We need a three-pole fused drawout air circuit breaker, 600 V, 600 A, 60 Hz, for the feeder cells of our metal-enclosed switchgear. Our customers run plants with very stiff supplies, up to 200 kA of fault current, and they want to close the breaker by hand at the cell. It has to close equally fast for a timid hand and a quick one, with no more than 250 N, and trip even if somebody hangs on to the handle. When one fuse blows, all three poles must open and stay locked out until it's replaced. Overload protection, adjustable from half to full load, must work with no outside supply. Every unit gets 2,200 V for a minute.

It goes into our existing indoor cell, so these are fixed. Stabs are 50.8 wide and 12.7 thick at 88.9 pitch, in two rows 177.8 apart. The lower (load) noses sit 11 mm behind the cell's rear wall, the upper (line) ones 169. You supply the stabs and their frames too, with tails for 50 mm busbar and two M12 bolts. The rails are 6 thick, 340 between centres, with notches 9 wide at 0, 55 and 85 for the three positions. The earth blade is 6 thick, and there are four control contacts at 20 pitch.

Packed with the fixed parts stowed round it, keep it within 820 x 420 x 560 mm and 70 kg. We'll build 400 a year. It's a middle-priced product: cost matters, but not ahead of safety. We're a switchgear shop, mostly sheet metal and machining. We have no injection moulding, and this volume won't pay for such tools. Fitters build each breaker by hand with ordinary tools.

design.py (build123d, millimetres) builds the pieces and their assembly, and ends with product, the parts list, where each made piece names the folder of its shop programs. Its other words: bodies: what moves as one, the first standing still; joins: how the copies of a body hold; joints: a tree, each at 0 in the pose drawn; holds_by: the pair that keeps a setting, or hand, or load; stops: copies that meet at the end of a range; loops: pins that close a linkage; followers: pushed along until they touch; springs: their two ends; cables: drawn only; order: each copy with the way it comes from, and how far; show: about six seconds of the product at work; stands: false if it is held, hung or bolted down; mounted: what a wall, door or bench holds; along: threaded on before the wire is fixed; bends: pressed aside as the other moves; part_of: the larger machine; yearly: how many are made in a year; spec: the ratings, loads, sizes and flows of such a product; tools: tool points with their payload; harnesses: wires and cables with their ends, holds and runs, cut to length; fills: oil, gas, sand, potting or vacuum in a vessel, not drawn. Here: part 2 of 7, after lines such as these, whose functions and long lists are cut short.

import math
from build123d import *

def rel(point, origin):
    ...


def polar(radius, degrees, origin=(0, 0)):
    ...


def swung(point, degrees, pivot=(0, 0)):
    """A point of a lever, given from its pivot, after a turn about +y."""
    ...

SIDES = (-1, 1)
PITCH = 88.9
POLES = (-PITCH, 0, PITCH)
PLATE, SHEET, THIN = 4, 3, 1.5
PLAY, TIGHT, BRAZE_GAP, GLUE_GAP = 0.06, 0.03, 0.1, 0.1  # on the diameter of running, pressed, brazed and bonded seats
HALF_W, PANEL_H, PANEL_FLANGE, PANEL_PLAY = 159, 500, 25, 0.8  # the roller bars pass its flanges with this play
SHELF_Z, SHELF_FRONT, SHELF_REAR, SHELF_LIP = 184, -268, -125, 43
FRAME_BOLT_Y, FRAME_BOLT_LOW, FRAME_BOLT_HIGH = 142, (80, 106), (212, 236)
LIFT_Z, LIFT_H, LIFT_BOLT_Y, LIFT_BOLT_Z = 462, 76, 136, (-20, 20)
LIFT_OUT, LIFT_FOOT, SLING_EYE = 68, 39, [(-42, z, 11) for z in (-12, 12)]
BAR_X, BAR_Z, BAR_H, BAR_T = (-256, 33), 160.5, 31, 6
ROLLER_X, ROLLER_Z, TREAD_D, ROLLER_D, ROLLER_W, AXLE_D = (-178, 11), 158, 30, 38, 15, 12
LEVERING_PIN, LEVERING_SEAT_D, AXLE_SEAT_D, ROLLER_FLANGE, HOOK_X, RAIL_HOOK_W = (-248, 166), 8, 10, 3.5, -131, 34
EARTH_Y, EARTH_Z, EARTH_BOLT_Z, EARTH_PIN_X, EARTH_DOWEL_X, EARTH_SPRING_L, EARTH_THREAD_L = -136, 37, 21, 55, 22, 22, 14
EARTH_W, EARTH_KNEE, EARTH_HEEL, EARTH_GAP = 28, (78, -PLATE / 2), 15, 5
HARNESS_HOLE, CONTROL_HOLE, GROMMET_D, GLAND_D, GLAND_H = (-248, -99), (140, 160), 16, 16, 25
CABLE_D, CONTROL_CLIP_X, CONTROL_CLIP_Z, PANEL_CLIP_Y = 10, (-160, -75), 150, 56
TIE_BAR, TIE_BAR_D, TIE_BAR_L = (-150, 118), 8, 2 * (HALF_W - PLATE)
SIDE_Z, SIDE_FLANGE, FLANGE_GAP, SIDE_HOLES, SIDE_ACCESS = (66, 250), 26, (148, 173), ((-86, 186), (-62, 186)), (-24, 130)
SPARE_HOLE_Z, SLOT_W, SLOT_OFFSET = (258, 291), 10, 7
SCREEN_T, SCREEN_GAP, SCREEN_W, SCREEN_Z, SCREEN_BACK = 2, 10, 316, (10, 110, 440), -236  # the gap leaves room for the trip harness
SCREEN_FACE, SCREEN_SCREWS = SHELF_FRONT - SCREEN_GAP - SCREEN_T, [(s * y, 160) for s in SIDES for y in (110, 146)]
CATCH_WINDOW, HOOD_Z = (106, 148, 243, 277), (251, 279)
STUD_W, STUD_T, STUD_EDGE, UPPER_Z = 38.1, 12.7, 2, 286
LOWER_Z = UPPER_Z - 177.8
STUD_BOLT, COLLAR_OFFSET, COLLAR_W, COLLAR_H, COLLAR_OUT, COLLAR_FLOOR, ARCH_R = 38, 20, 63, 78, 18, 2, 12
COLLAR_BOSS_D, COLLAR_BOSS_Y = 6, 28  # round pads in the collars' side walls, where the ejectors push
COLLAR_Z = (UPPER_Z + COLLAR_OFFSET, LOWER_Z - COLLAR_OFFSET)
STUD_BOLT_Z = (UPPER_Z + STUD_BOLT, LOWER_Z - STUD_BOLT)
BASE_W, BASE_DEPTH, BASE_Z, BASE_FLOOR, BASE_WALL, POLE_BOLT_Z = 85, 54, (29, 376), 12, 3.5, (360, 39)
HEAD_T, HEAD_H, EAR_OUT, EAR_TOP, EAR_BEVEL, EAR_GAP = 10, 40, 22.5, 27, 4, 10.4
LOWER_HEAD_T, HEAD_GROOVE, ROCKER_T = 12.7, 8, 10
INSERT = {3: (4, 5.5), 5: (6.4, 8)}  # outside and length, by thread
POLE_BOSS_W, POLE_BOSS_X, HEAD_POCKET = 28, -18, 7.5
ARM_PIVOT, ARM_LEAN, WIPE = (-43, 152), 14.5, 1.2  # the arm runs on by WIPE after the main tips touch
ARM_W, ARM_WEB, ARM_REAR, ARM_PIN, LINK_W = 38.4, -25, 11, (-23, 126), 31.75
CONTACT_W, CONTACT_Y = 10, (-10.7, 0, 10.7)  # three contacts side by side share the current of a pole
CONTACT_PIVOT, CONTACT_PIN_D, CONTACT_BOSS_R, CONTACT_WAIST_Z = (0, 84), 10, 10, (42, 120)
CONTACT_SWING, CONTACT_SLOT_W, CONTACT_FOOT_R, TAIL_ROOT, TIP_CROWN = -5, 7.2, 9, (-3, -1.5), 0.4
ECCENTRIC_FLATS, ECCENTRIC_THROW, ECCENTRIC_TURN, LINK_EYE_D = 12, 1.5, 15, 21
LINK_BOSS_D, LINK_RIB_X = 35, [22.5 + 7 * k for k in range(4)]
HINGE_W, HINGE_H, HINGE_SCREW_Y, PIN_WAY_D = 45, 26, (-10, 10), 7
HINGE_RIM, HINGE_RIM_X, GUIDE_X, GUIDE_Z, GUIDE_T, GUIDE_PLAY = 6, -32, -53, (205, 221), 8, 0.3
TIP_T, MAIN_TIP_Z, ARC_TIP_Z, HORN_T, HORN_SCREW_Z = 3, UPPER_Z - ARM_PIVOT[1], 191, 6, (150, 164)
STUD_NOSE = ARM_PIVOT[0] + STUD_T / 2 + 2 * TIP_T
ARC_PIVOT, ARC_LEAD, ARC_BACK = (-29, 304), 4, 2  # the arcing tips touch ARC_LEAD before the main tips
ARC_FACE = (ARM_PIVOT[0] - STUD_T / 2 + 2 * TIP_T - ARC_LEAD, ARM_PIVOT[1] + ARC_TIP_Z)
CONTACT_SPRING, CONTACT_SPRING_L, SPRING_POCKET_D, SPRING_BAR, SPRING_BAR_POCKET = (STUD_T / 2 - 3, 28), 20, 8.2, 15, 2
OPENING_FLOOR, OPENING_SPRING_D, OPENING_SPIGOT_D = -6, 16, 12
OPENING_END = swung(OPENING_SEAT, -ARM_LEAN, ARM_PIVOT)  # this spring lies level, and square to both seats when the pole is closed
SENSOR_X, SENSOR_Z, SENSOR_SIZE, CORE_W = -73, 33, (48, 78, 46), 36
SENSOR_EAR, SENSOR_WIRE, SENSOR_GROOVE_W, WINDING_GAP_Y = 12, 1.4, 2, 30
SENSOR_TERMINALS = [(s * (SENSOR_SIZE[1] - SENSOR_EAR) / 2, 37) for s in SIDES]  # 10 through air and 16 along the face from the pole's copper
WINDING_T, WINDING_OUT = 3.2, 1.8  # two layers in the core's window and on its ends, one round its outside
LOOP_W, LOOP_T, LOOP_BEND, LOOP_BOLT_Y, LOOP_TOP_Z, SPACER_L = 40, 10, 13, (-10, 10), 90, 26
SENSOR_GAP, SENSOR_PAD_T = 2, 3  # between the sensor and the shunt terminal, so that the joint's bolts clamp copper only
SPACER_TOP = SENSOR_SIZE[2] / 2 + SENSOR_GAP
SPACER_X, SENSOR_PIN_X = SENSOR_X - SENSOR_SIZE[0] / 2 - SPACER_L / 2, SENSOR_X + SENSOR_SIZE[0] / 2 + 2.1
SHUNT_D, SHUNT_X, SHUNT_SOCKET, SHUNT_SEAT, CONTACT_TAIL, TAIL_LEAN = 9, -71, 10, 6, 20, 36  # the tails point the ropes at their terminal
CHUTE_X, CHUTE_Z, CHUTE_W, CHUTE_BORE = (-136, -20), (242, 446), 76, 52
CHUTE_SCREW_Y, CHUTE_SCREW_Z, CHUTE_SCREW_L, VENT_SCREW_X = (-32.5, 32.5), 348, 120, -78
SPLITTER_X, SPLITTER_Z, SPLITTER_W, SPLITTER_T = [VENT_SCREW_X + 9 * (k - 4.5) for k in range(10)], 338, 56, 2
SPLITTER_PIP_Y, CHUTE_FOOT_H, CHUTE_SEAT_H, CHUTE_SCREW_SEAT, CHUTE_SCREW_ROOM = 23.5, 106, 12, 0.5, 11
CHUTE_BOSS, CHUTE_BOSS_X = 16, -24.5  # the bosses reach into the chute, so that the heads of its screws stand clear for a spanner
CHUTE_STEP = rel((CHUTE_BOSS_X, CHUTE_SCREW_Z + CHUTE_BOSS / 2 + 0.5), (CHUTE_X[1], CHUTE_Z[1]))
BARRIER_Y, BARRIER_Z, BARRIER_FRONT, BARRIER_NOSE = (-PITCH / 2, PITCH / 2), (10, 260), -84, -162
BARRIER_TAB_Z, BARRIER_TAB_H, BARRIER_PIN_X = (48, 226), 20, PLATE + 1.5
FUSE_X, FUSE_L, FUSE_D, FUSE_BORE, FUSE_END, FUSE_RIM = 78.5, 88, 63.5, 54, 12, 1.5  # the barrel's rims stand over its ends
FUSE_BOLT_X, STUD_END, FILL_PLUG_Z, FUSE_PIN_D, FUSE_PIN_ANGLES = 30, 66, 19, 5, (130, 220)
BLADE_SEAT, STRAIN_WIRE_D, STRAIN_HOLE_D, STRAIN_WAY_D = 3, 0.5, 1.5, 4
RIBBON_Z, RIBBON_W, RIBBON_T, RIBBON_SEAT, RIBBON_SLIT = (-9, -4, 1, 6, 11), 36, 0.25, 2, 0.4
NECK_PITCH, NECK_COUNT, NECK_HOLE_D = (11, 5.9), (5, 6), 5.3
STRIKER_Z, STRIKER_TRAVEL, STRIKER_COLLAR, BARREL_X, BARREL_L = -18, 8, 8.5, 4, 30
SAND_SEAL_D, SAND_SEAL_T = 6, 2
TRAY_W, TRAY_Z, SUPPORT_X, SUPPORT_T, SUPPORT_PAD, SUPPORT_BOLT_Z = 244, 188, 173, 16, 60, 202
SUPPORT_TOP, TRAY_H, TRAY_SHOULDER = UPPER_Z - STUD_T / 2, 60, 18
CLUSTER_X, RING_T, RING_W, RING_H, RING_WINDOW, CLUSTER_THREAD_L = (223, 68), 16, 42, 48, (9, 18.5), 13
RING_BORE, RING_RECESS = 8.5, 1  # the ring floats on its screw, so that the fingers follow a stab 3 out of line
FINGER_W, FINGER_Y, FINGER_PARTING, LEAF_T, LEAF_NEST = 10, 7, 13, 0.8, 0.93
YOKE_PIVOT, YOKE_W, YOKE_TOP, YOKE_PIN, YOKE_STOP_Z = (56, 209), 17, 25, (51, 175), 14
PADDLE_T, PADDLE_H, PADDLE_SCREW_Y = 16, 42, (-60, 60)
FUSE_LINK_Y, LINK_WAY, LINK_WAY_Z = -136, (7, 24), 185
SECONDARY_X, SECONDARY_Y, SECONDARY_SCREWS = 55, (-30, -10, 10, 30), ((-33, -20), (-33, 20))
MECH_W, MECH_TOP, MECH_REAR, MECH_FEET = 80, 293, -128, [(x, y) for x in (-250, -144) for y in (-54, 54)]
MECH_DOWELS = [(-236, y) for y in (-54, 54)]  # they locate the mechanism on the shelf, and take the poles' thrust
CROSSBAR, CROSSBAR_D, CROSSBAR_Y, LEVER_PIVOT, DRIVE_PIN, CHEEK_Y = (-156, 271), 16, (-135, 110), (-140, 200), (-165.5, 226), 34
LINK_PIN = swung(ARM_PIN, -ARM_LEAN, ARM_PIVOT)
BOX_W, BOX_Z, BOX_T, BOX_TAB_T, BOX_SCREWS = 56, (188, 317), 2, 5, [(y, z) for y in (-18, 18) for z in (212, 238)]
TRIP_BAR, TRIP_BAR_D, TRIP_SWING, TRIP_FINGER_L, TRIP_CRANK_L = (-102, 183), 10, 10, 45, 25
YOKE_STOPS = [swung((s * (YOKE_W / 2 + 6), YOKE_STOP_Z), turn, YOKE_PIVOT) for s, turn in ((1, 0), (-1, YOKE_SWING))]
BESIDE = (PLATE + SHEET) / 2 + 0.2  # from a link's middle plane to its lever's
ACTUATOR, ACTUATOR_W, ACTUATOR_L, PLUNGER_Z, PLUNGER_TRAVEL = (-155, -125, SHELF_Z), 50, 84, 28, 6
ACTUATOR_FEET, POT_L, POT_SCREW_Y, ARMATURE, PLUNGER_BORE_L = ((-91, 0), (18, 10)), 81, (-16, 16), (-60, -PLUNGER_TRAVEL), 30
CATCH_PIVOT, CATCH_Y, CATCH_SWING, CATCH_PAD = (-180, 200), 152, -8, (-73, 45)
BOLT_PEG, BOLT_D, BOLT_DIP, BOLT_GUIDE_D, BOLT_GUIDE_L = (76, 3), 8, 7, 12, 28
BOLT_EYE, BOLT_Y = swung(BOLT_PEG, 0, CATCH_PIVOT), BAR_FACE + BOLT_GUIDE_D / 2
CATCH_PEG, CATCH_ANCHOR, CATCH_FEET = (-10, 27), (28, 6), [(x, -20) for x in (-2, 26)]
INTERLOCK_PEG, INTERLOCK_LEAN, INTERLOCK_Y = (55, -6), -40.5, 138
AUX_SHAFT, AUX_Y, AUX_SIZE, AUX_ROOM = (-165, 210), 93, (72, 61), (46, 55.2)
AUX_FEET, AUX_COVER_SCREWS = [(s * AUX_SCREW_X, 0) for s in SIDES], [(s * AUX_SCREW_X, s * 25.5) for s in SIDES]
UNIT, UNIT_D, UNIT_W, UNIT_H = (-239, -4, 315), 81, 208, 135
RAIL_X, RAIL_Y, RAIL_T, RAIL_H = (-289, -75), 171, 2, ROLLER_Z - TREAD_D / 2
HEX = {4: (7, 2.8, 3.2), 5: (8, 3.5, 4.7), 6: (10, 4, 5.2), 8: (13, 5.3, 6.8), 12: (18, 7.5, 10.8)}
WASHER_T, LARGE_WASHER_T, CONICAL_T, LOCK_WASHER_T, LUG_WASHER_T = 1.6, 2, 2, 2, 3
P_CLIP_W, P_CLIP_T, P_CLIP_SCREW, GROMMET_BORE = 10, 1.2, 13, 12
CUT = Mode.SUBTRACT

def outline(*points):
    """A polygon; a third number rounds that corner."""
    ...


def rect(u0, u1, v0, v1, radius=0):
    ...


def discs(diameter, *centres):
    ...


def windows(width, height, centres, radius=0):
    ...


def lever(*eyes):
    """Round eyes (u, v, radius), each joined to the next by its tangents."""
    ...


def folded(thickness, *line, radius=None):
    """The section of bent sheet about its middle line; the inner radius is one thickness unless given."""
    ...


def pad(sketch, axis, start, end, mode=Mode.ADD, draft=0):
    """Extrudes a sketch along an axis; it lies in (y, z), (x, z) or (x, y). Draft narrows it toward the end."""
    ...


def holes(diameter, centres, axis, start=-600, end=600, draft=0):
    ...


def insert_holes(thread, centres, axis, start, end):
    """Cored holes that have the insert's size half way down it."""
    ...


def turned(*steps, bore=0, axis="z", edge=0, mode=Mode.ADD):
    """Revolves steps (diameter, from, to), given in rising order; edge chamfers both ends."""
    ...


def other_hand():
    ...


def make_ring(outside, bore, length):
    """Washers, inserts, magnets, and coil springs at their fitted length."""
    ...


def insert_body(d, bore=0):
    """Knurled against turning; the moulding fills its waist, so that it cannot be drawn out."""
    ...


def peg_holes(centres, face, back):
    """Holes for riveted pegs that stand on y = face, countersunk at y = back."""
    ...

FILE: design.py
# ---------------------------------------------------------------- Panel and carriage
def make_panel():
    edge = HALF_W - PANEL_PLAY - PLATE / 2
    with BuildPart() as part:
        pad(folded(PLATE, (PANEL_FLANGE, -edge), (PLATE / 2, -edge), (PLATE / 2, edge), (PANEL_FLANGE, edge)), "z", 0, PANEL_H)
        pad(windows(COLLAR_W + 3, COLLAR_H + 3, [(y, z) for y in POLES for z in COLLAR_Z], 13), "x", 0, PLATE, CUT)
        # Slots join the windows, so that no ring of steel closes round one phase
        pad(windows(2 * PITCH, SLOT_W, [(0, COLLAR_Z[0] + SLOT_OFFSET), (0, COLLAR_Z[1] - SLOT_OFFSET)]), "x", 0, PLATE, CUT)
        holes(9, [(y, z) for y in POLES for z in POLE_BOLT_Z] + [(EARTH_Y, EARTH_BOLT_Z)], "x")
        holes(9, [(s * FRAME_BOLT_Y, z) for s in SIDES for z in FRAME_BOLT_LOW + FRAME_BOLT_HIGH], "x")
        holes(9, [(s * LIFT_BOLT_Y, LIFT_Z + z) for s in SIDES for z in LIFT_BOLT_Z], "x")
        holes(5, [(s * FRAME_BOLT_Y, z) for s in SIDES for z in SPARE_HOLE_Z], "x")
        holes(GLAND_D, [CONTROL_HOLE], "x")
        holes(4, [(PANEL_CLIP_Y, CONTROL_HOLE[1] - P_CLIP_SCREW)], "x")
        pad(windows(*LINK_WAY, [(FUSE_LINK_Y, LINK_WAY_Z)], 2), "x", 0, PLATE, CUT)  # way of the fuse link
        pad(windows(PLATE, BARRIER_TAB_H + 0.4, [(y, z) for y in BARRIER_Y for z in BARRIER_TAB_Z]), "x", 0, PLATE, CUT)
    return part.part


def make_lifting_plate():
    with BuildPart() as part:
        pad(folded(PLATE, (-PLATE / 2, -LIFT_FOOT), (-PLATE / 2, -PLATE / 2), (-LIFT_OUT, -PLATE / 2)), "z", -LIFT_H / 2, LIFT_H / 2)
        pad(outline((0, -LIFT_H / 2), (-LIFT_OUT, -LIFT_H / 2, 14), (-LIFT_OUT, LIFT_H / 2, 14), (0, LIFT_H / 2)), "y", -LIFT_FOOT - 1, 0, Mode.INTERSECT)
        pad(lever(*SLING_EYE), "y", -PLATE, 0, CUT)  # sling eye
        holes(9, [(LIFT_BOLT_Y - HALF_W, z) for z in LIFT_BOLT_Z], "x")
    return part.part


def make_shelf():
    """Its origin is on the top face, in line with the panel."""
    front = SHELF_FRONT + PLATE / 2
    with BuildPart() as part:
        pad(folded(PLATE, (front, -SHELF_LIP), (front, -PLATE / 2), (SHELF_REAR, -PLATE / 2)), "y", -HALF_W, HALF_W)
        holes(6.6, MECH_FEET, "z")
        holes(5, MECH_DOWELS, "z")
        holes(4, [(CATCH_PIVOT[0] + x, CATCH_Y + y) for x, y in CATCH_FEET], "z")
        holes(4.5, [(ACTUATOR[0] + x, ACTUATOR[1] + y) for x, y in ACTUATOR_FEET], "z")
        holes(5.5, [(AUX_SHAFT[0] + x, AUX_Y + y) for x, y in AUX_FEET], "z")
        holes(GLAND_D, [(HARNESS_HOLE[0], s * HARNESS_HOLE[1]) for s in SIDES], "z")
        holes(5, [(y, z - SHELF_Z) for y, z in SCREEN_SCREWS], "x")
    return part.part


def side_plate(right):
    front, top, bend, (low, high) = SHELF_FRONT + PLATE, SHELF_Z - PLATE, -2.5 * PLATE, SIDE_Z
    with BuildPart() as part:
        pad(outline((front, SHELF_Z - SHELF_LIP), (front, top, PLATE + 1), (SHELF_REAR, top), (SHELF_REAR, SHELF_Z), (bend, high), (bend, low)), "y", -PLATE, 0)
        for flange in ((low, FLANGE_GAP[0]), (FLANGE_GAP[1], high)):
            pad(folded(PLATE, (bend, -PLATE / 2), (-PLATE / 2, -PLATE / 2), (-PLATE / 2, -SIDE_FLANGE)), "z", *flange)
        holes(9, [(FRAME_BOLT_Y - HALF_W, z) for z in FRAME_BOLT_LOW + FRAME_BOLT_HIGH], "x")
        holes(7, [TRIP_BAR], "y")
        holes(4.5, SIDE_HOLES, "y")
        holes(9.5, [SIDE_ACCESS], "y")
        if right:
            pad(windows(*LINK_WAY, [(-FUSE_LINK_Y - HALF_W, LINK_WAY_Z)]), "x", -PLATE, 0, CUT)  # way of the fuse link
            other_hand()
        else:
            holes(4, [(x, CONTROL_CLIP_Z - P_CLIP_SCREW) for x in CONTROL_CLIP_X], "y")
    return part.part


def make_left_side_plate():
    return side_plate(False)


def make_right_side_plate():
    return side_plate(True)


def make_tie_bar():
    """Welded between the side plates, it carries the sensors' wires across the three poles, clear of their copper; being round, it has no edge to chafe them."""
    with BuildPart() as part:
        pad(discs(TIE_BAR_D), "y", -TIE_BAR_L / 2, TIE_BAR_L / 2)
    return part.part


def make_roller_bar():
    with BuildPart() as part:
        pad(rect(*BAR_X, -BAR_H / 2, BAR_H / 2, 1.5), "y", -BAR_T / 2, BAR_T / 2)
        holes(AXLE_SEAT_D, [(x, ROLLER_Z - BAR_Z) for x in ROLLER_X], "y")
        holes(LEVERING_SEAT_D, [rel(LEVERING_PIN, (0, BAR_Z))], "y")
    return part.part


def make_roller():
    with BuildPart() as part:
        turned((TREAD_D, 0, ROLLER_W - ROLLER_FLANGE), (ROLLER_D, ROLLER_W - ROLLER_FLANGE, ROLLER_W), bore=AXLE_D, edge=0.8)
        holes(16, [(0, 0)], "z", ROLLER_W - 2, ROLLER_W)
    return part.part


def make_roller_axle():
    with BuildPart() as part:
        turned((AXLE_SEAT_D + TIGHT, -BAR_T, 0), (AXLE_D - PLAY, 0, ROLLER_W - 1.4), (15, ROLLER_W - 1.4, ROLLER_W + 1), edge=0.5)
    return part.part


def make_levering_pin():
    """The cell's levering bar bears on it."""
    with BuildPart() as part:
        turned((LEVERING_SEAT_D + TIGHT, -BAR_T, 0), (11, 0, 15), edge=0.6)
    return part.part


def make_rail_hook():
    """Hangs outside the cell's rail and guides the carriage sideways."""
    with BuildPart() as part:
        pad(folded(SHEET, (SHEET / 2, 14), (SHEET / 2, 2), (10, -6.5), (10, -28)), "x", -RAIL_HOOK_W / 2, RAIL_HOOK_W / 2)
        pad(windows(14, 12, [(s * RAIL_HOOK_W / 2, -24) for s in SIDES]), "y", 0, 15, CUT)
    return part.part


def make_earth_bracket():
    with BuildPart() as part:
        pad(folded(PLATE, (1.5 * PLATE, -27), (1.5 * PLATE, PLATE / 2), (84, PLATE / 2)), "y", -EARTH_W / 2, EARTH_W / 2)
        holes(9, [(0, EARTH_BOLT_Z - EARTH_Z)], "x")
        holes(8.5, [(EARTH_PIN_X, 0)], "z")
        holes(4, [(EARTH_DOWEL_X, 0)], "z")
    return part.part


def make_earth_finger():
    """The cell's earth blade, 6 thick and slotted 14 wide, runs up its sloping tip and lifts it 1 off the spacer."""
    with BuildPart() as part:
        pad(folded(PLATE, (EARTH_HEEL, -PLATE / 2), EARTH_KNEE, polar(19, -40, EARTH_KNEE)), "y", -EARTH_W / 2, EARTH_W / 2)
        holes(8.5, [(EARTH_PIN_X, 0)], "z")
        holes(5, [(EARTH_DOWEL_X, 0)], "z")
    return part.part


def make_earth_spacer():
    """Holds the jaw open and parallel; the blade's slot passes it."""
    with BuildPart() as part:
        pad(lever((EARTH_DOWEL_X, 0, 6.5), (EARTH_PIN_X + 2, 0, 6.5)), "z", -EARTH_GAP, 0)
        holes(8.5, [(EARTH_PIN_X, 0)], "z")
        holes(4.5, [(EARTH_DOWEL_X, 0)], "z")
    return part.part


def make_earth_pin():
    with BuildPart() as part:
        turned((8, 3 - EARTH_SPRING_L - 2 * PLATE - EARTH_GAP - EARTH_THREAD_L, 0), (23, 0, 3), edge=0.6)
    return part.part


def make_catch_lever():
    """Position catch: the thumb lifts its bolt out of the rail's notch, and trips the breaker on the way."""
    shelf, (pad_x, pad_z) = SHELF_Z - CATCH_PIVOT[1], CATCH_PAD
    with BuildPart() as part:
        pad(outline((pad_x - 13, pad_z), (pad_x + 13, pad_z), (-4, 35, 6), (14, 12, 10), (BOLT_PEG[0] + 7, 10, 5), (BOLT_PEG[0] + 7, -3, 5), (64, -12), (50, -12),
                    (46, shelf), (36, shelf), (30, -10), swung((-20, shelf), -CATCH_SWING), (pad_x - 13, pad_z - 14, 4)), "y", -PLATE / 2, PLATE / 2)
        holes(6, [(0, 0)], "y")
        peg_holes([CATCH_PEG, INTERLOCK_PEG], -PLATE / 2, PLATE / 2)
        peg_holes([BOLT_PEG], PLATE / 2, -PLATE / 2)
    return part.part


def make_catch_pad():
    with BuildPart() as part:
        pad(rect(-13, 13, -48, 18, 5), "z", 0, SHEET)
    return part.part


def make_catch_bolt():
    """Drops into the notches of the cell's rail; between them it rides on the rail and keeps the breaker tripped. Its origin is in its eye."""
    with BuildPart() as part:
        turned((BOLT_D - PLAY, RAIL_H - BOLT_DIP - BOLT_EYE[1], -8), (14, -8, 8), edge=0.6)
        holes(7.8, [(0, 0)], "y")
    return part.part


def make_bolt_guide():
    return make_ring(BOLT_GUIDE_D, BOLT_D, BOLT_GUIDE_L)


def make_front_screen():
    """Keeps hands off the live copper while the cell's door is open; it steps back under the shelf, behind the noses of the stowed line stabs."""
    low, step, top = SCREEN_Z
    middle, near, far = SCREEN_FACE + SCREEN_T / 2, SCREEN_FACE - 1, SCREEN_FACE + SCREEN_T + 1
    with BuildPart() as part:
        pad(folded(SCREEN_T, (middle, top), (middle, step), (SCREEN_BACK, step), (SCREEN_BACK, low)), "y", -SCREEN_W / 2, SCREEN_W / 2)
        for half, sill in ((BOX_W / 2 + 2, BOX_Z[0] - 2), (112, UNIT[2] - 7)):  # round the mechanism's box and the trip unit
            pad(rect(-half, half, sill, top + 1), "x", near, far, CUT)
        pad(rect(*CATCH_WINDOW, 3), "x", near, far, CUT)
        holes(5.5, SCREEN_SCREWS, "x")
    return part.part


def make_catch_hood():
    """Welded behind the screen's window, it lets the thumb reach the catch's pad and nothing further back."""
    low, roof = HOOD_Z
    with BuildPart() as part:
        pad(folded(SCREEN_T, (SCREEN_FACE + SCREEN_T, roof), (SCREEN_BACK, roof), (SCREEN_BACK, low)), "y", CATCH_WINDOW[0] - 2, CATCH_WINDOW[1] + 2)
    return part.part


def make_catch_bracket():
    foot = SHELF_Z - CATCH_PIVOT[1] + SHEET / 2
    with BuildPart() as part:
        pad(folded(SHEET, (-BESIDE, 12), (-BESIDE, foot), (-28, foot)), "x", -12, 36)
        holes(6, [(0, 0)], "y")
        peg_holes([CATCH_ANCHOR], -BESIDE - SHEET / 2, SHEET / 2 - BESIDE)
        holes(4.5, CATCH_FEET, "z")
    return part.part


# ---------------------------------------------------------------- Pole
def pole_moulding():
    half, (low, high) = BASE_W / 2, BASE_Z
    seat, heads = (0, OPENING_END[1]), [(y, LOOP_TOP_Z) for y in LOOP_BOLT_Y]
    hinge, guides = [(0, ARM_PIVOT[1])], [(0, z) for z in GUIDE_Z]
    with BuildPart() as part:
        pad(rect(-half, half, low, high, 5), "x", 0, -BASE_DEPTH, draft=0.5)
        pad(rect(BASE_WALL - half, half - BASE_WALL, low + BASE_WALL, high - BASE_WALL, 3), "x", -BASE_DEPTH, -BASE_FLOOR, CUT, draft=0.5)
        pad(outline((-32, high + 1), (0.5 - BASE_DEPTH, 285, 150), (0.5 - BASE_DEPTH, 140), (-38, low - 1), (-60, low - 1), (-60, high + 1)), "y", -half, half, CUT)
        # The chute and the sensor bar pass through the end walls
        pad(windows(BASE_W - 2 * BASE_WALL - 1, 20, [(0, high)]), "x", -BASE_DEPTH, CHUTE_X[1], CUT, draft=0.5)
        pad(windows(LOOP_W + 4, 12, [(0, low)]), "x", -BASE_DEPTH, -20, CUT, draft=0.5)
        pad(windows(COLLAR_W, COLLAR_H, [(0, z) for z in COLLAR_Z], 12), "x", 0, COLLAR_OUT, draft=3)
        pad(windows(COLLAR_W - 10, COLLAR_H - 10, [(0, z) for z in COLLAR_Z], 7), "x", COLLAR_OUT, COLLAR_FLOOR, CUT, draft=3)
        for bolt, middle in zip(STUD_BOLT_Z, COLLAR_Z):
            pad(lever((0, bolt, ARCH_R), (0, middle + (bolt - middle) / 6, ARCH_R)), "x", COLLAR_FLOOR, 0, CUT, draft=3)
        fillet(part.edges().group_by(Axis.X)[-1], 1.5)
        pad(discs(COLLAR_BOSS_D, *[(s * COLLAR_BOSS_Y, z) for s in SIDES for z in (UPPER_Z, LOWER_Z)]), "x", COLLAR_FLOOR, COLLAR_OUT + 0.5, draft=2)
        for ends in ((POLE_BOLT_Z[0] - 11, high - 0.5), (low + 0.5, POLE_BOLT_Z[1] + 14)):
            pad(rect(-POLE_BOSS_W / 2, POLE_BOSS_W / 2, *ends, 2), "x", -BASE_FLOOR, POLE_BOSS_X, draft=3)
        pad(windows(CHUTE_BOSS, CHUTE_BOSS, [(y, CHUTE_SCREW_Z) for y in CHUTE_SCREW_Y], 1), "x", -BASE_FLOOR, CHUTE_BOSS_X, draft=1)
        # A pocket locates the hinge bracket and backs its ears; ribs beside the arm's cheeks take the force between the phases
        pad(windows(HINGE_W + 2 * HINGE_RIM, HINGE_H + 2 * HINGE_RIM, hinge, 3), "x", -BASE_FLOOR, HINGE_RIM_X, draft=1)
        pad(windows(ARM_W + 2, 2 * HINGE_H, hinge), "x", -BASE_FLOOR - SHEET, HINGE_RIM_X, CUT, draft=-1)
        pad(windows(HINGE_W + 0.4, HINGE_H + 0.2, hinge), "x", -BASE_FLOOR, HINGE_RIM_X, CUT, draft=-0.5)
        pad(windows(BASE_W - BASE_WALL, GUIDE_T, guides), "x", -BASE_FLOOR, GUIDE_X, draft=1)
        pad(windows(ARM_W + 2 * GUIDE_PLAY, GUIDE_T + 2, guides), "x", -BASE_FLOOR, GUIDE_X, CUT, draft=-0.5)
        pad(windows(STUD_W + 0.8, STUD_T + 0.8, [(0, UPPER_Z), (0, LOWER_Z)], STUD_EDGE), "x", -BASE_FLOOR, COLLAR_FLOOR, CUT, draft=0.5)
        holes(OPENING_SPRING_D + 1.5, [seat], "x", -BASE_FLOOR, OPENING_FLOOR, draft=2)  # seat and spigot of the opening spring
        pad(discs(OPENING_SPIGOT_D, seat), "x", OPENING_FLOOR, OPENING_FLOOR - 8, draft=3)
        holes(17, heads, "x", -BASE_FLOOR, WASHER_T + 0.4 - BASE_FLOOR, draft=3)  # pockets that hold the heads of the bar bolts
        with BuildSketch(mode=Mode.PRIVATE) as pockets:
            with Locations(*heads):
                RegularPolygon(HEX[8][0] / 2 + 0.3, 6, major_radius=False, rotation=30)
        pad(pockets.sketch, "x", -BASE_FLOOR, HEAD_POCKET - BASE_FLOOR, CUT, draft=1)
        holes(9, [(0, ARC_FACE[1])], "x", -BASE_FLOOR, 3 - BASE_FLOOR, draft=1)
        holes(9.2, [(0, z) for z in STUD_BOLT_Z], "x", -BASE_FLOOR, 0, draft=1)
    return part.part


def make_pole_base():
    with BuildPart() as part:
        add(pole_moulding())
        for d, places in BASE_INSERTS.items():
            add(placed(insert_body(d), places), mode=CUT)
        holes(5, [(y, CHUTE_SCREW_Z) for y in CHUTE_SCREW_Y], "x", CHUTE_BOSS_X, CHUTE_BOSS_X + CHUTE_SCREW_ROOM)
        holes(PIN_WAY_D, [ARM_PIVOT], "y", -BASE_W, 0)  # drilled, for the hinge pin's way in
    return part.part


def stud_bar(start, end):
    pad(windows(STUD_W, STUD_T, [(0, 0)], STUD_EDGE), "x", start, end)


def make_upper_stud():
    with BuildPart() as part:
        stud_bar(STUD_NOSE, STUD_END)
        holes(9, [(FUSE_BOLT_X, 0)], "z")
    return part.part


def make_upper_head():
    """Brazed on the upper stud; the fixed arcing contact swings between its ears."""
    pivot, foot = rel(ARC_PIVOT, (-BASE_FLOOR, UPPER_Z)), STUD_T / 2
    with BuildPart() as part:
        pad(rect(-EAR_OUT, 0, foot, EAR_TOP), "y", -STUD_W / 2, STUD_W / 2)
        chamfer(part.edges().filter_by(Axis.Y).group_by(Axis.X)[0], EAR_BEVEL)
        pad(rect(-HEAD_T, 0, foot, foot + HEAD_H), "y", -STUD_W / 2, STUD_W / 2)
        pad(rect(-EAR_OUT, -HEAD_T, -EAR_GAP / 2, EAR_GAP / 2), "z", foot, EAR_TOP, CUT)
        holes(6, [pivot], "y")
        holes(8, [(0, STUD_BOLT)], "x")
    return part.part


def make_fixed_arcing_contact():
    (face, tip), heel = rel(ARC_FACE, ARC_PIVOT), -BASE_FLOOR - HEAD_T - ARC_PIVOT[0]
    with BuildPart() as part:  # its top runs the arc up into the splitters
        pad(outline((-3, -10), (heel, -10), (heel, -7), (5.5, -3), (5.5, 5), (ARC_BACK, 16), (ARC_BACK, tip + 7), (-8, tip + 16, 2), (face, tip + 6), (face, tip - 6),
                    (-5, tip - 14, 5), (-5.5, -4)), "y", -ROCKER_T / 2, ROCKER_T / 2)
        holes(6, [(0, 0)], "y")
    return part.part


def make_main_tip():
    """Crowned, as the contacts roll on each other while they wipe."""
    half, edge = 6, TIP_T - TIP_CROWN
    with BuildPart() as part:
        with BuildSketch(Plane.XZ):
            with BuildLine():
                Polyline((edge, half), (0, half), (0, -half), (edge, -half))
                ThreePointArc((edge, -half), (TIP_T, 0), (edge, half))
            make_face()
        extrude(amount=CONTACT_W / 2, both=True)
        pad(windows(CONTACT_W - 0.4, 2 * half, [(0, 0)], 1), "x", 0, TIP_T + 1, Mode.INTERSECT)
    return part.part


def make_arcing_tip():
    with BuildPart() as part:
        pad(windows(10, 11, [(0, 0)], 1), "x", 0, TIP_T)
    return part.part


def make_hinge_bracket():
    """Stainless, so that it closes no magnetic ring with the arm round the contacts."""
    back, ear, half = -BASE_FLOOR - SHEET / 2 - ARM_PIVOT[0], (HINGE_W - SHEET) / 2, HINGE_H / 2
    with BuildPart() as part:
        pad(folded(SHEET, (-9, -ear), (back, -ear), (back, ear), (-9, ear)), "z", -half, half)
        pad(outline((40, -half), (-9, -half, 9), (-9, half, 9), (40, half)), "y", -HINGE_W, HINGE_W, Mode.INTERSECT)
        holes(6, [(0, 0)], "y")
        holes(5.5, [(y, 0) for y in HINGE_SCREW_Y], "x")
    return part.part


def make_contact_arm():
    """Its cheeks run between the ribs of the pole base over the whole stroke."""
    web, cheek, flat, eye = ARM_WEB + SHEET / 2, (ARM_W - SHEET) / 2, ARM_WEB + 2 * SHEET + 1.5, ARM_PIN[0] - 8
    with BuildPart() as part:
        pad(folded(SHEET, (0, -cheek), (web, -cheek), (web, cheek), (0, cheek)), "z", 14, 106)
        for y in (-cheek, cheek):
            pad(outline((-9, -9, 6), (ARM_REAR, -9, 6), (ARM_REAR, 88, 8), (-12, 135, 5), (eye, 135, 7), (eye, 117, 4), (flat, 110), (flat, 8)),
                "y", y - SHEET / 2, y + SHEET / 2)
        holes(6, [(0, 0), ARM_PIN], "y")
        holes(CONTACT_PIN_D, [CONTACT_PIVOT], "y")
    return part.part


def make_spring_bar():
    """A square bar, welded across the edges of the arm's cheeks; the three contact springs stand in its pockets."""
    floor = CONTACT_SPRING[0] + CONTACT_SPRING_L - ARM_REAR
    with BuildPart() as part:
        pad(windows(ARM_W, SPRING_BAR, [(0, 0)]), "x", 0, SPRING_BAR)
        pad(windows(ARM_W - 2 * SHEET, SPRING_BAR, [(0, 0)]), "x", 0, floor - SPRING_BAR_POCKET, CUT)
        holes(SPRING_POCKET_D, [(y, 0) for y in CONTACT_Y], "x", 0, floor)
    return part.part


def make_spring_seat():
    """Welded across the edges of the arm's cheeks, it carries the opening spring."""
    with BuildPart() as part:
        pad(windows(ARM_W, 24, [(0, 0)]), "x", 0, SHEET)
        holes(6, [(0, 0)], "x")
    return part.part


def make_spring_spigot():
    """Pressed into the seat; its taper lets the arm rock in the end of the opening spring."""
    root, collar, tail = OPENING_SPIGOT_D / 2, OPENING_SPRING_D / 2 + 0.5, 3 + TIGHT / 2
    with BuildPart() as part:
        revolve(Plane.XZ * outline((0, -3.8), (tail - 0.3, -3.8), (tail, -3.5), (tail, -1), (collar, -1), (collar, 0), (root, 0), (root, 1.5), (root - 1.2, 2.7), (root - 1.2, 7), (root - 2.2, 8), (0, 8)), Axis.Z)
    return part.part

def contact_bar(top):
    """A blow-on contact: its pivot lies near the tip, so that the loop's force on the long foot presses the tip home.

    The ends of the slot round the hinge pin are its stops. One shunt rope is brazed in the fork of its tail.
    """
    half, fork, slack = STUD_T / 2, SHUNT_D / 2, (CONTACT_SLOT_W - 6) / 2
    ends = ((-slack, 0), (slack + swung(CONTACT_PIVOT, CONTACT_SWING)[0], 0))
    tail = lambda wide, start: outline(*[swung(p, TAIL_LEAN, TAIL_ROOT) for p in ((-wide, start), (wide, start), (wide, -CONTACT_TAIL), (-wide, -CONTACT_TAIL))])
    boss = lever((0, CONTACT_WAIST_Z[0], half - 0.5), (*CONTACT_PIVOT, CONTACT_BOSS_R), (0, CONTACT_WAIST_Z[1], half - 0.5))
    for shape in (rect(-half, half, 0, top), boss, lever(*[(*end, CONTACT_FOOT_R) for end in ends]), tail(fork + 3, 0)):
        pad(shape, "y", -CONTACT_W / 2, CONTACT_W / 2)
    pad(tail(fork, SHUNT_SOCKET - CONTACT_TAIL), "y", -CONTACT_W, CONTACT_W, CUT)
    pad(lever(*[(*end, CONTACT_SLOT_W / 2) for end in ends]), "y", -CONTACT_W, CONTACT_W, CUT)
    holes(CONTACT_PIN_D, [CONTACT_PIVOT], "y")
    holes(SPRING_POCKET_D, [(0, CONTACT_SPRING[1])], "x", CONTACT_SPRING[0], STUD_T)


def make_moving_contact():
    """The middle one of the three; its spring is set tighter, as it also carries the arcing horn."""
    with BuildPart() as part:
        contact_bar(HORN_SCREW_Z[1] + 8)
        holes(5, [(0, z) for z in HORN_SCREW_Z], "x")
    return part.part


def make_side_contact():
    with BuildPart() as part:
        contact_bar(MAIN_TIP_Z + 6.5)
    return part.part


def make_arcing_horn():
    with BuildPart() as part:
        pad(outline((-14, -49), (14, -49), (14, -24), (6, 8, 3), (-6, 8, 3), (-14, -24)), "x", -HORN_T, 0)
        holes(5.5, [(0, z - ARC_TIP_Z) for z in HORN_SCREW_Z], "x")
    return part.part


def eccentric_section(play=0, turn=0):
    with BuildSketch() as sketch:
        RegularPolygon((ECCENTRIC_FLATS + play) / 2, 6, major_radius=False, rotation=turn)
    return sketch.sketch


def make_operating_link():
    """Moulded, parted on y = 0; its ribs lengthen the creepage from the live arm to the crossbar."""
    length = math.dist(CROSSBAR, LINK_PIN)
    eye = (length, ECCENTRIC_THROW)
    with BuildPart() as part:
        pad(lever((0, 0, 11), (*eye, 7)), "y", 0, 6, draft=1)
        for boss in (discs(LINK_BOSS_D), discs(LINK_EYE_D, eye), windows(3.5, 30, [(x, 0) for x in LINK_RIB_X], 1)):
            pad(boss, "y", 0, LINK_W / 2, draft=1)
        pad(Pos(*eye) * eccentric_section(0.1, ECCENTRIC_TURN), "y", 0, LINK_W / 2, CUT, draft=-0.5)
        mirror(about=Plane.XZ)
        holes(CROSSBAR_D, [(0, 0)], "y")
    return part.part


def make_wipe_eccentric():
    """Sets the wipe of one pole: turned by flats, or end for end, it makes the link 0.75, 1.3 or 1.5 longer or shorter."""
    with BuildPart() as part:
        pad(eccentric_section(), "z", -LINK_W / 2, LINK_W / 2)
        holes(6, [polar(ECCENTRIC_THROW, -90 - ECCENTRIC_TURN)], "z")
    return part.part


def make_lower_stud():
    end = CLUSTER_X[1] - RING_T / 2
    with BuildPart() as part:
        stud_bar(-BASE_FLOOR - HEAD_GROOVE, end)
        holes(5, [(0, 0)], "x", end - CLUSTER_THREAD_L, end)
    return part.part


def make_lower_head():
    """The lower stud is brazed into the groove across its back."""
    with BuildPart() as part:
        pad(rect(-LOWER_HEAD_T, 0, -STUD_W / 2, STUD_W / 2), "z", -48, 12)
        pad(windows(2 * HEAD_GROOVE, STUD_T + BRAZE_GAP, [(0, 0)]), "y", -STUD_W, STUD_W, CUT)
        holes(8, [(0, -STUD_BOLT)], "x")
        holes(9, [(y, LOOP_TOP_Z - LOWER_Z) for y in LOOP_BOLT_Y], "x")
    return part.part


def make_sensor_bar():
    """Bar 40 x 10, through the sensor's window."""
    upright = -BASE_FLOOR - LOWER_HEAD_T - LOOP_T / 2
    with BuildPart() as part:
        pad(folded(LOOP_T, (upright, LOOP_TOP_Z - SENSOR_Z + 12), (upright, 0), (SPACER_X - SPACER_L / 2, 0), radius=LOOP_BEND), "y", -LOOP_W / 2, LOOP_W / 2)
        holes(9, [(y, LOOP_TOP_Z - SENSOR_Z) for y in LOOP_BOLT_Y], "x")
        holes(9, [(SPACER_X, y) for y in LOOP_BOLT_Y], "z")
    return part.part


def make_sensor_spacer():
    with BuildPart() as part:
        pad(windows(SPACER_L, LOOP_W, [(0, 0)]), "z", LOOP_T / 2, SPACER_TOP)
        holes(9, [(0, y) for y in LOOP_BOLT_Y], "z")
    return part.part


def make_shunt_terminal():
    with BuildPart() as part:  # the three shunt ropes are brazed in its top
        pad(rect(-SPACER_L / 2, SENSOR_PIN_X + 6 - SPACER_X, -LOOP_W / 2, LOOP_W / 2), "z", 0, LOOP_T)
        holes(9, [(0, y) for y in LOOP_BOLT_Y], "z")
        holes(SHUNT_D, [(SHUNT_X - SPACER_X, y) for y in CONTACT_Y], "z", LOOP_T, LOOP_T - SHUNT_SEAT)
        holes(4, [(SENSOR_PIN_X - SPACER_X, 0)], "z")
    return part.part


def sensor_ring(outward=0, inward=0):
    """The outline of the sensor's core, grown by what lies on it."""
    with BuildSketch() as sketch:
        RectangleRounded(68 + 2 * outward, 38 + 2 * outward, 11.5 + outward)
        RectangleRounded(53 - 2 * inward, 23 - 2 * inward, 4 - inward, mode=CUT)
    return sketch.sketch


def make_sensor_core():
    with BuildPart() as part:
        pad(sensor_ring(), "x", -CORE_W / 2, CORE_W / 2)
    return part.part


def make_sensor_winding():
    """120 turns give 5 A at 600 A. A gap parts the first turn from the last, and the wire's two ends are led up to the terminals."""
    end = CORE_W / 2 + WINDING_T
    with BuildPart() as part:
        pad(sensor_ring(WINDING_OUT, WINDING_T), "x", -end, end)
        pad(sensor_ring(), "x", -CORE_W / 2, CORE_W / 2, CUT)
        holes(4, [(WINDING_GAP_Y, 0)], "x", -CORE_W, 0)
        for y, z in SENSOR_TERMINALS:
            pad(discs(SENSOR_WIRE, (SENSOR_GROOVE_W / 2 - end, y)), "z", 0, z - INSERT[3][0] / 2)
    return part.part


def sensor_grooves():
    """From the winding's room to the terminals."""
    rise = SENSOR_TERMINALS[0][1]
    return windows(SENSOR_GROOVE_W, rise, [(y, rise / 2) for y, _ in SENSOR_TERMINALS])


def make_sensor_body():
    length, wide, high = SENSOR_SIZE
    front, ear = -length / 2, SENSOR_EAR / 2
    with BuildPart() as part:
        Box(length, wide, high)
        fillet(part.edges().filter_by(Axis.X), 3)
        for y, z in SENSOR_TERMINALS:  # an ear for each terminal
            pad(rect(y - ear, y + ear, 0, z + ear, 3), "x", front, front + SENSOR_EAR)
        pad(windows(LOOP_W + 1, LOOP_T + 1, [(0, -0.5)]), "x", -length, length, CUT)  # CT window for a bar 40 x 10
        pad(sensor_ring(WINDING_OUT + 0.1, WINDING_T + 0.1), "x", -length, CORE_W / 2 + WINDING_T, CUT)
        pad(sensor_grooves(), "x", front, SENSOR_GROOVE_W - CORE_W / 2 - WINDING_T, CUT)
        insert_holes(3, SENSOR_TERMINALS, "x", front, front + 7)
    return part.part


def make_sensor_potting():
    with BuildPart() as part:
        for shape in (sensor_ring(WINDING_OUT + 0.1, WINDING_T + 0.1), sensor_grooves()):
            pad(shape, "x", -SENSOR_SIZE[0] / 2, -CORE_W / 2 - WINDING_T)
        holes(INSERT[3][0], SENSOR_TERMINALS, "x")
    return part.part


def make_sensor_pad():
    """Silicone sponge, squeezed by a third under the shunt terminal: it holds the sensor down on its bar."""
    with BuildPart() as part:
        pad(windows(SENSOR_SIZE[0] - 8, LOOP_W - 10, [(0, 0)], 2), "z", 0, SENSOR_PAD_T)
    return part.part


def chute_bore():
    """The room inside the arc chute, with the grooves for the splitters."""
    front, low, bore = CHUTE_X[0] - CHUTE_X[1], CHUTE_Z[0] - CHUTE_Z[1], CHUTE_BORE / 2
    with BuildPart() as room:
        pad(rect(front + 6, -7, -bore, bore, 2), "z", 0, low, draft=0.5)
        pad(outline((front, -111), (-80, -155), (-79.5, low), (front, low)), "y", -CHUTE_W, CHUTE_W, CUT)
        pad(windows(SPLITTER_T + 2.1, SPLITTER_W + 2.1, [(x - CHUTE_X[1], 0) for x in SPLITTER_X]), "z", 0, SPLITTER_Z - CHUTE_Z[1], draft=0.5)
    return room.part


def chute_moulding():
    """Its origin is at the middle of its top rear edge."""
    origin = (CHUTE_X[1], CHUTE_Z[1])
    front, low = rel((CHUTE_X[0], CHUTE_Z[0]), origin)
    half, bore = CHUTE_W / 2, CHUTE_BORE / 2
    with BuildPart() as part:
        pad(rect(front - 1, 0, -half, half, 3), "z", 0, low, draft=0.5)
        pad(outline((front - 2, -60), (front - 2, -123, 35), (-88, -160, 20), (-86, low), (front - 9, low), (front - 9, -60)), "y", -half, half, CUT)
        add(chute_bore(), mode=CUT)
        # Openings for the link in front and the fixed contacts behind
        pad(rect(front - 9, -60, 2 - bore, bore - 2), "z", low, -150, CUT, draft=0.5)
        pad(rect(-20, 9, 2 - bore, bore - 2), "z", low, -88, CUT, draft=0.5)
        pad(windows(8, CHUTE_FOOT_H, [(y, -CHUTE_FOOT_H / 2) for y in CHUTE_SCREW_Y]), "x", -3, 0)  # feet on the pole base
        pad(outline((1, CHUTE_STEP[1]), CHUTE_STEP, (CHUTE_STEP[0], -CHUTE_FOOT_H), (CHUTE_STEP[0] - 1, low), (1, low)), "y", -half, half, CUT)  # clears the bosses
        pad(windows(22, CHUTE_SEAT_H, [(y, CHUTE_SCREW_Z - origin[1]) for y in (-half, half)], 4), "x", front - 2, front + CHUTE_SCREW_SEAT, CUT)
        holes(2.8, [(VENT_SCREW_X - origin[0], y) for y in CHUTE_SCREW_Y], "z", 0, -12)
    return part.part


def make_arc_chute():
    with BuildPart() as part:
        add(chute_moulding())
        holes(5.5, [(y, CHUTE_SCREW_Z - CHUTE_Z[1]) for y in CHUTE_SCREW_Y], "x")
    return part.part


def make_splitter_plate():
    """Its notch draws the arc upward; the two pips on its top stand in the vent."""
    half, high, pip = SPLITTER_W / 2, CHUTE_Z[1] - SPLITTER_Z - 0.8, SPLITTER_PIP_Y
    side = [(13, 24, 10), (14, 0, 1), (half, 0, 1), (half, high, 1), (pip + 2, high, 1), (pip + 2, high + 3.5, 1), (pip - 2, high + 3.5, 1), (pip - 2, high, 1)]
    with BuildPart() as part:
        pad(outline((0, 62, 2), *side, *[(-y, z, radius) for y, z, radius in side[::-1]]), "x", -SPLITTER_T / 2, SPLITTER_T / 2)
    return part.part


def make_chute_vent():
    with BuildPart() as part:  # gas leaves upward, behind the trip unit
        pad(windows(CHUTE_X[1] - CHUTE_X[0] - 2, CHUTE_W - 1, [(0, 0)], 3), "z", 0, SHEET)
        pad(windows(5, 40, [((a + b) / 2 - VENT_SCREW_X, 0) for a, b in zip(SPLITTER_X, SPLITTER_X[1:])], 2), "z", 0, SHEET, CUT)
        holes(4.7, [(x - VENT_SCREW_X, s * SPLITTER_PIP_Y) for x in SPLITTER_X for s in SIDES], "z")
        holes(4, [(0, y) for y in CHUTE_SCREW_Y], "z")
    return part.part


def make_phase_barrier():
    """Stands between two pole bases and parts their bare arms, shunts and sensor bars."""
    (low, high), nose, half = BARRIER_Z, BARRIER_NOSE, BARRIER_TAB_H / 2
    with BuildPart() as part:
        pad(outline((0, BASE_Z[0]), (0, high), (BARRIER_FRONT, high, 8), (BARRIER_FRONT, 160, 8), (nose, 84, 8), (nose, low, 8), (SENSOR_X, low, 8), (-40, BASE_Z[0], 8)),
            "y", -SHEET / 2, SHEET / 2)
        for z in BARRIER_TAB_Z:
            holes(8, [(0, z + s * (half + 4)) for s in SIDES], "y")  # the cutter's reliefs let its edge seat on the panel
            pad(outline((0, z - half), (BARRIER_PIN_X + 8, z - half, 3), (BARRIER_PIN_X + 8, z + half, 3), (0, z + half)), "y", -SHEET / 2, SHEET / 2)
        holes(3, [(BARRIER_PIN_X, z) for z in BARRIER_TAB_Z], "y")
    return part.part


# ---------------------------------------------------------------- Finger cluster, for a stab 12.7 thick
def make_cluster_ring():
    """Cast in a die, parted on x = 0: the fingers rock on the ridge that the draft leaves in each window."""
    places = [(y, s * sum(RING_WINDOW) / 2) for y in (-FINGER_Y, FINGER_Y) for s in SIDES]
    with BuildPart() as part:
        pad(windows(RING_W, RING_H, [(0, 0)], 12), "x", 0, RING_T / 2, draft=2)
        fillet(part.edges().group_by(Axis.X)[-1], 3.5)
        pad(windows(FINGER_W + 0.8, RING_WINDOW[1] - RING_WINDOW[0], places, 0.8), "x", 0, RING_T / 2, CUT, draft=-2)
        mirror(about=Plane.YZ)
        holes(14, [(0, 0)], "x", RING_T / 2, RING_T / 2 - RING_RECESS, draft=5)
        holes(RING_BORE, [(0, 0)], "x")
    return part.part


def make_finger():
    """Drop forged, parted just under its back."""
    notch, web, stud, half, lean = RING_T / 2 + 0.3, RING_WINDOW[0], STUD_T / 2, FINGER_W / 2, math.tan(math.radians(3))
    flank = [(half - abs(z - FINGER_PARTING) * lean, z) for z in (0, FINGER_PARTING, 20)]
    with BuildPart() as part:
        pad(outline((-32, 15, 2), (-31.5, 9), (-28, stud, 4), (-19, stud), (-16, 7.2), (-notch - 0.3, 7.2), (-notch, web), (notch, web), (notch + 0.2, 6.5), (12, 6.5), (15, 9, 3),
                    (23, 9, 6), (36, 4.6, 9), (47.6, 8.5, 2.5), (48, 15, 1.8)), "y", -half, half)
        pad(outline(*flank, *[(-y, z) for y, z in flank[::-1]]), "x", -50, 50, Mode.INTERSECT)
    return part.part


def make_finger_spring():
    """Two of these leaves nest on each finger: their saddles clip under the ring, and their ends press the finger on stud and stab."""
    half, saddle, foot, hump = FINGER_W / 2 - 0.3, RING_WINDOW[1] - LEAF_T / 2, 16, 19.6
    with BuildPart() as part:
        pad(folded(LEAF_T, (-31, 17.1), (-27, foot), (-10.4, hump), (-7.8, saddle), (7.8, saddle), (10.4, hump), (42, foot), (46, 17.3), radius=3.2), "y", -half, half)
        pad(outline((-30.8, -2.9, 2), (-10, -half), (10, -half), (45.8, -2.5, 2), (45.8, 2.5, 2), (10, half), (-10, half), (-30.8, 2.9, 2)), "z", 0, 30, Mode.INTERSECT)
    return part.part


# ---------------------------------------------------------------- Fuse: its origin is on the axis, in the front end's outer face
def fuse_pin_hole(x, angle):
    with Locations(Pos(x, 0, 0) * Rot(angle, 0, 0) * Pos(0, 0, FUSE_D / 2 - 6)):
        Cylinder(FUSE_PIN_D / 2, 14, mode=CUT)


def make_fuse_barrel():
    with BuildPart() as part:
        turned((FUSE_D, -FUSE_RIM, FUSE_L + FUSE_RIM), bore=FUSE_BORE, axis="x", edge=1)
        for x, angle in zip((FUSE_END / 2, FUSE_L - FUSE_END / 2), FUSE_PIN_ANGLES):
            fuse_pin_hole(x, angle)
    return part.part


def fuse_end(inner_face, pin_angle, blade_z):
    """A plug with slits for the ribbons in its inner face, and a pocket for the blade in its outer face."""
    outer_face = FUSE_END - inner_face
    turned((FUSE_BORE - 0.1, 0, FUSE_END), axis="x", edge=0.3)
    pad(windows(2 * RIBBON_SEAT, RIBBON_SLIT, [(inner_face, z) for z in RIBBON_Z]), "y", -FUSE_D, FUSE_D, CUT)
    pad(windows(STUD_W + BRAZE_GAP, STUD_T + BRAZE_GAP, [(0, blade_z)], STUD_EDGE), "x", outer_face - BLADE_SEAT, outer_face + BLADE_SEAT, CUT)
    fuse_pin_hole(FUSE_END / 2, pin_angle)


def make_fuse_front_end():
    with BuildPart() as part:
        fuse_end(FUSE_END, FUSE_PIN_ANGLES[0], STUD_T)
        holes(6, [(0, STRIKER_Z)], "x")
        holes(10, [(0, STRIKER_Z)], "x", BARREL_X, FUSE_END)
    return part.part


def make_fuse_rear_end():
    with BuildPart() as part:
        fuse_end(0, FUSE_PIN_ANGLES[1], 0)
        holes(STRAIN_HOLE_D, [(0, STRIKER_Z)], "x")
        holes(STRAIN_WAY_D, [(0, STRIKER_Z)], "x", 0, FUSE_END / 2)
        holes(8, [(0, FILL_PLUG_Z)], "x")
    return part.part


def make_fuse_front_blade():
    with BuildPart() as part:
        stud_bar(12 - FUSE_X, BLADE_SEAT)
        holes(9, [(FUSE_BOLT_X - FUSE_X, 0)], "z")
    return part.part


def make_fuse_rear_blade():
    start = FUSE_X + FUSE_L
    end = CLUSTER_X[0] - RING_T / 2 - start
    with BuildPart() as part:
        stud_bar(-BLADE_SEAT, end)
        holes(9, [(SUPPORT_X + SUPPORT_T / 2 - start, 0)], "z")
        holes(5, [(0, 0)], "x", end - CLUSTER_THREAD_L, end)
    return part.part


def make_fuse_ribbon():
    """Five of them are sized to carry 800 A, and to cut a fault of 200 kA off at about 80 kA."""
    with BuildPart() as part:  # five rows of necks in series
        pad(windows(FUSE_L - 2 * (FUSE_END - RIBBON_SEAT), RIBBON_W, [(0, 0)]), "z", -RIBBON_T / 2, RIBBON_T / 2)
        with GridLocations(*NECK_PITCH, *NECK_COUNT):
            Hole(NECK_HOLE_D / 2)
    return part.part


def make_striker_cup():
    with BuildPart() as part:
        turned((10 - BRAZE_GAP, 0, BARREL_L + SAND_SEAL_T), bore=STRAIN_HOLE_D, axis="x", edge=0.3)
        holes(STRIKER_COLLAR, [(0, 0)], "x", 0, STRIKER_TRAVEL + 2)
        holes(7.5, [(0, 0)], "x", 0, BARREL_L - 2)
        holes(SAND_SEAL_D, [(0, 0)], "x", BARREL_L, BARREL_L + SAND_SEAL_T)
    return part.part


def make_sand_seal():
    """Pressed into the back of the striker cup, it closes on the strain wire and keeps the sand out; the melted wire slips through it."""
    return make_ring(SAND_SEAL_D + 0.4, STRAIN_WIRE_D, SAND_SEAL_T)


def make_striker():
    """A strain wire beside the ribbons, brazed in its tail, holds it in until they melt."""
    nose = YOKE_PIVOT[0] + PADDLE_T / 2 + 0.8 - FUSE_X - BARREL_X
    with BuildPart() as part:
        turned((6 - 2 * PLAY, nose, STRIKER_TRAVEL), (STRIKER_COLLAR - 2 * PLAY, STRIKER_TRAVEL, STRIKER_TRAVEL + 2), (5, STRIKER_TRAVEL + 2, STRIKER_TRAVEL + 5), axis="x", edge=0.4)
        holes(STRAIN_HOLE_D, [(0, 0)], "x", STRIKER_TRAVEL + 1, BARREL_L)
    return part.part


def make_fuse_tray():
    """Its origin is under the floor, in line with the panel's front face."""
    side, bend, rear = (TRAY_W - SHEET) / 2, 2 * SHEET, SUPPORT_X - SHEET / 2
    pivot = rel(YOKE_PIVOT, (0, TRAY_Z))
    with BuildPart() as part:
        pad(folded(SHEET, (-side, TRAY_H), (-side, SHEET / 2), (side, SHEET / 2), (side, TRAY_H)), "x", PLATE + bend + 2, SUPPORT_X - 1)
        pad(outline((TRAY_SHOULDER, TRAY_H), (SUPPORT_X, 22), (SUPPORT_X, TRAY_H + 1), (TRAY_SHOULDER, TRAY_H + 1)), "y", -TRAY_W, TRAY_W, CUT)
        pad(windows(23, 40, [(pivot[0] - 1.5, pivot[1] + 37.5)], 2), "y", -TRAY_W, TRAY_W, CUT)
        pad(rect(SUPPORT_X - bend - 2, SUPPORT_X, 6 - side, side - 6), "z", 0, SHEET, CUT)
        pad(folded(SHEET, (150, SHEET / 2), (rear, SHEET / 2), (rear, 25)), "y", 9 - side, side - 9)
        for s in SIDES:
            pad(folded(SHEET, (TRAY_SHOULDER, s * side), (PLATE + SHEET / 2, s * side), (PLATE + SHEET / 2, s * (FRAME_BOLT_Y + 9))), "z", 12, TRAY_H)
        holes(9, [(s * FRAME_BOLT_Y, z - TRAY_Z) for s in SIDES for z in FRAME_BOLT_HIGH] + [(y, SUPPORT_BOLT_Z - TRAY_Z) for y in POLES[::2]], "x")
        holes(5, [pivot], "y")
        holes(6.4, [rel(p, (0, TRAY_Z)) for p in YOKE_STOPS], "y", -TRAY_W, 0)
        holes(3, [(SECONDARY_X + x, y) for x, y in SECONDARY_SCREWS], "z")
    return part.part
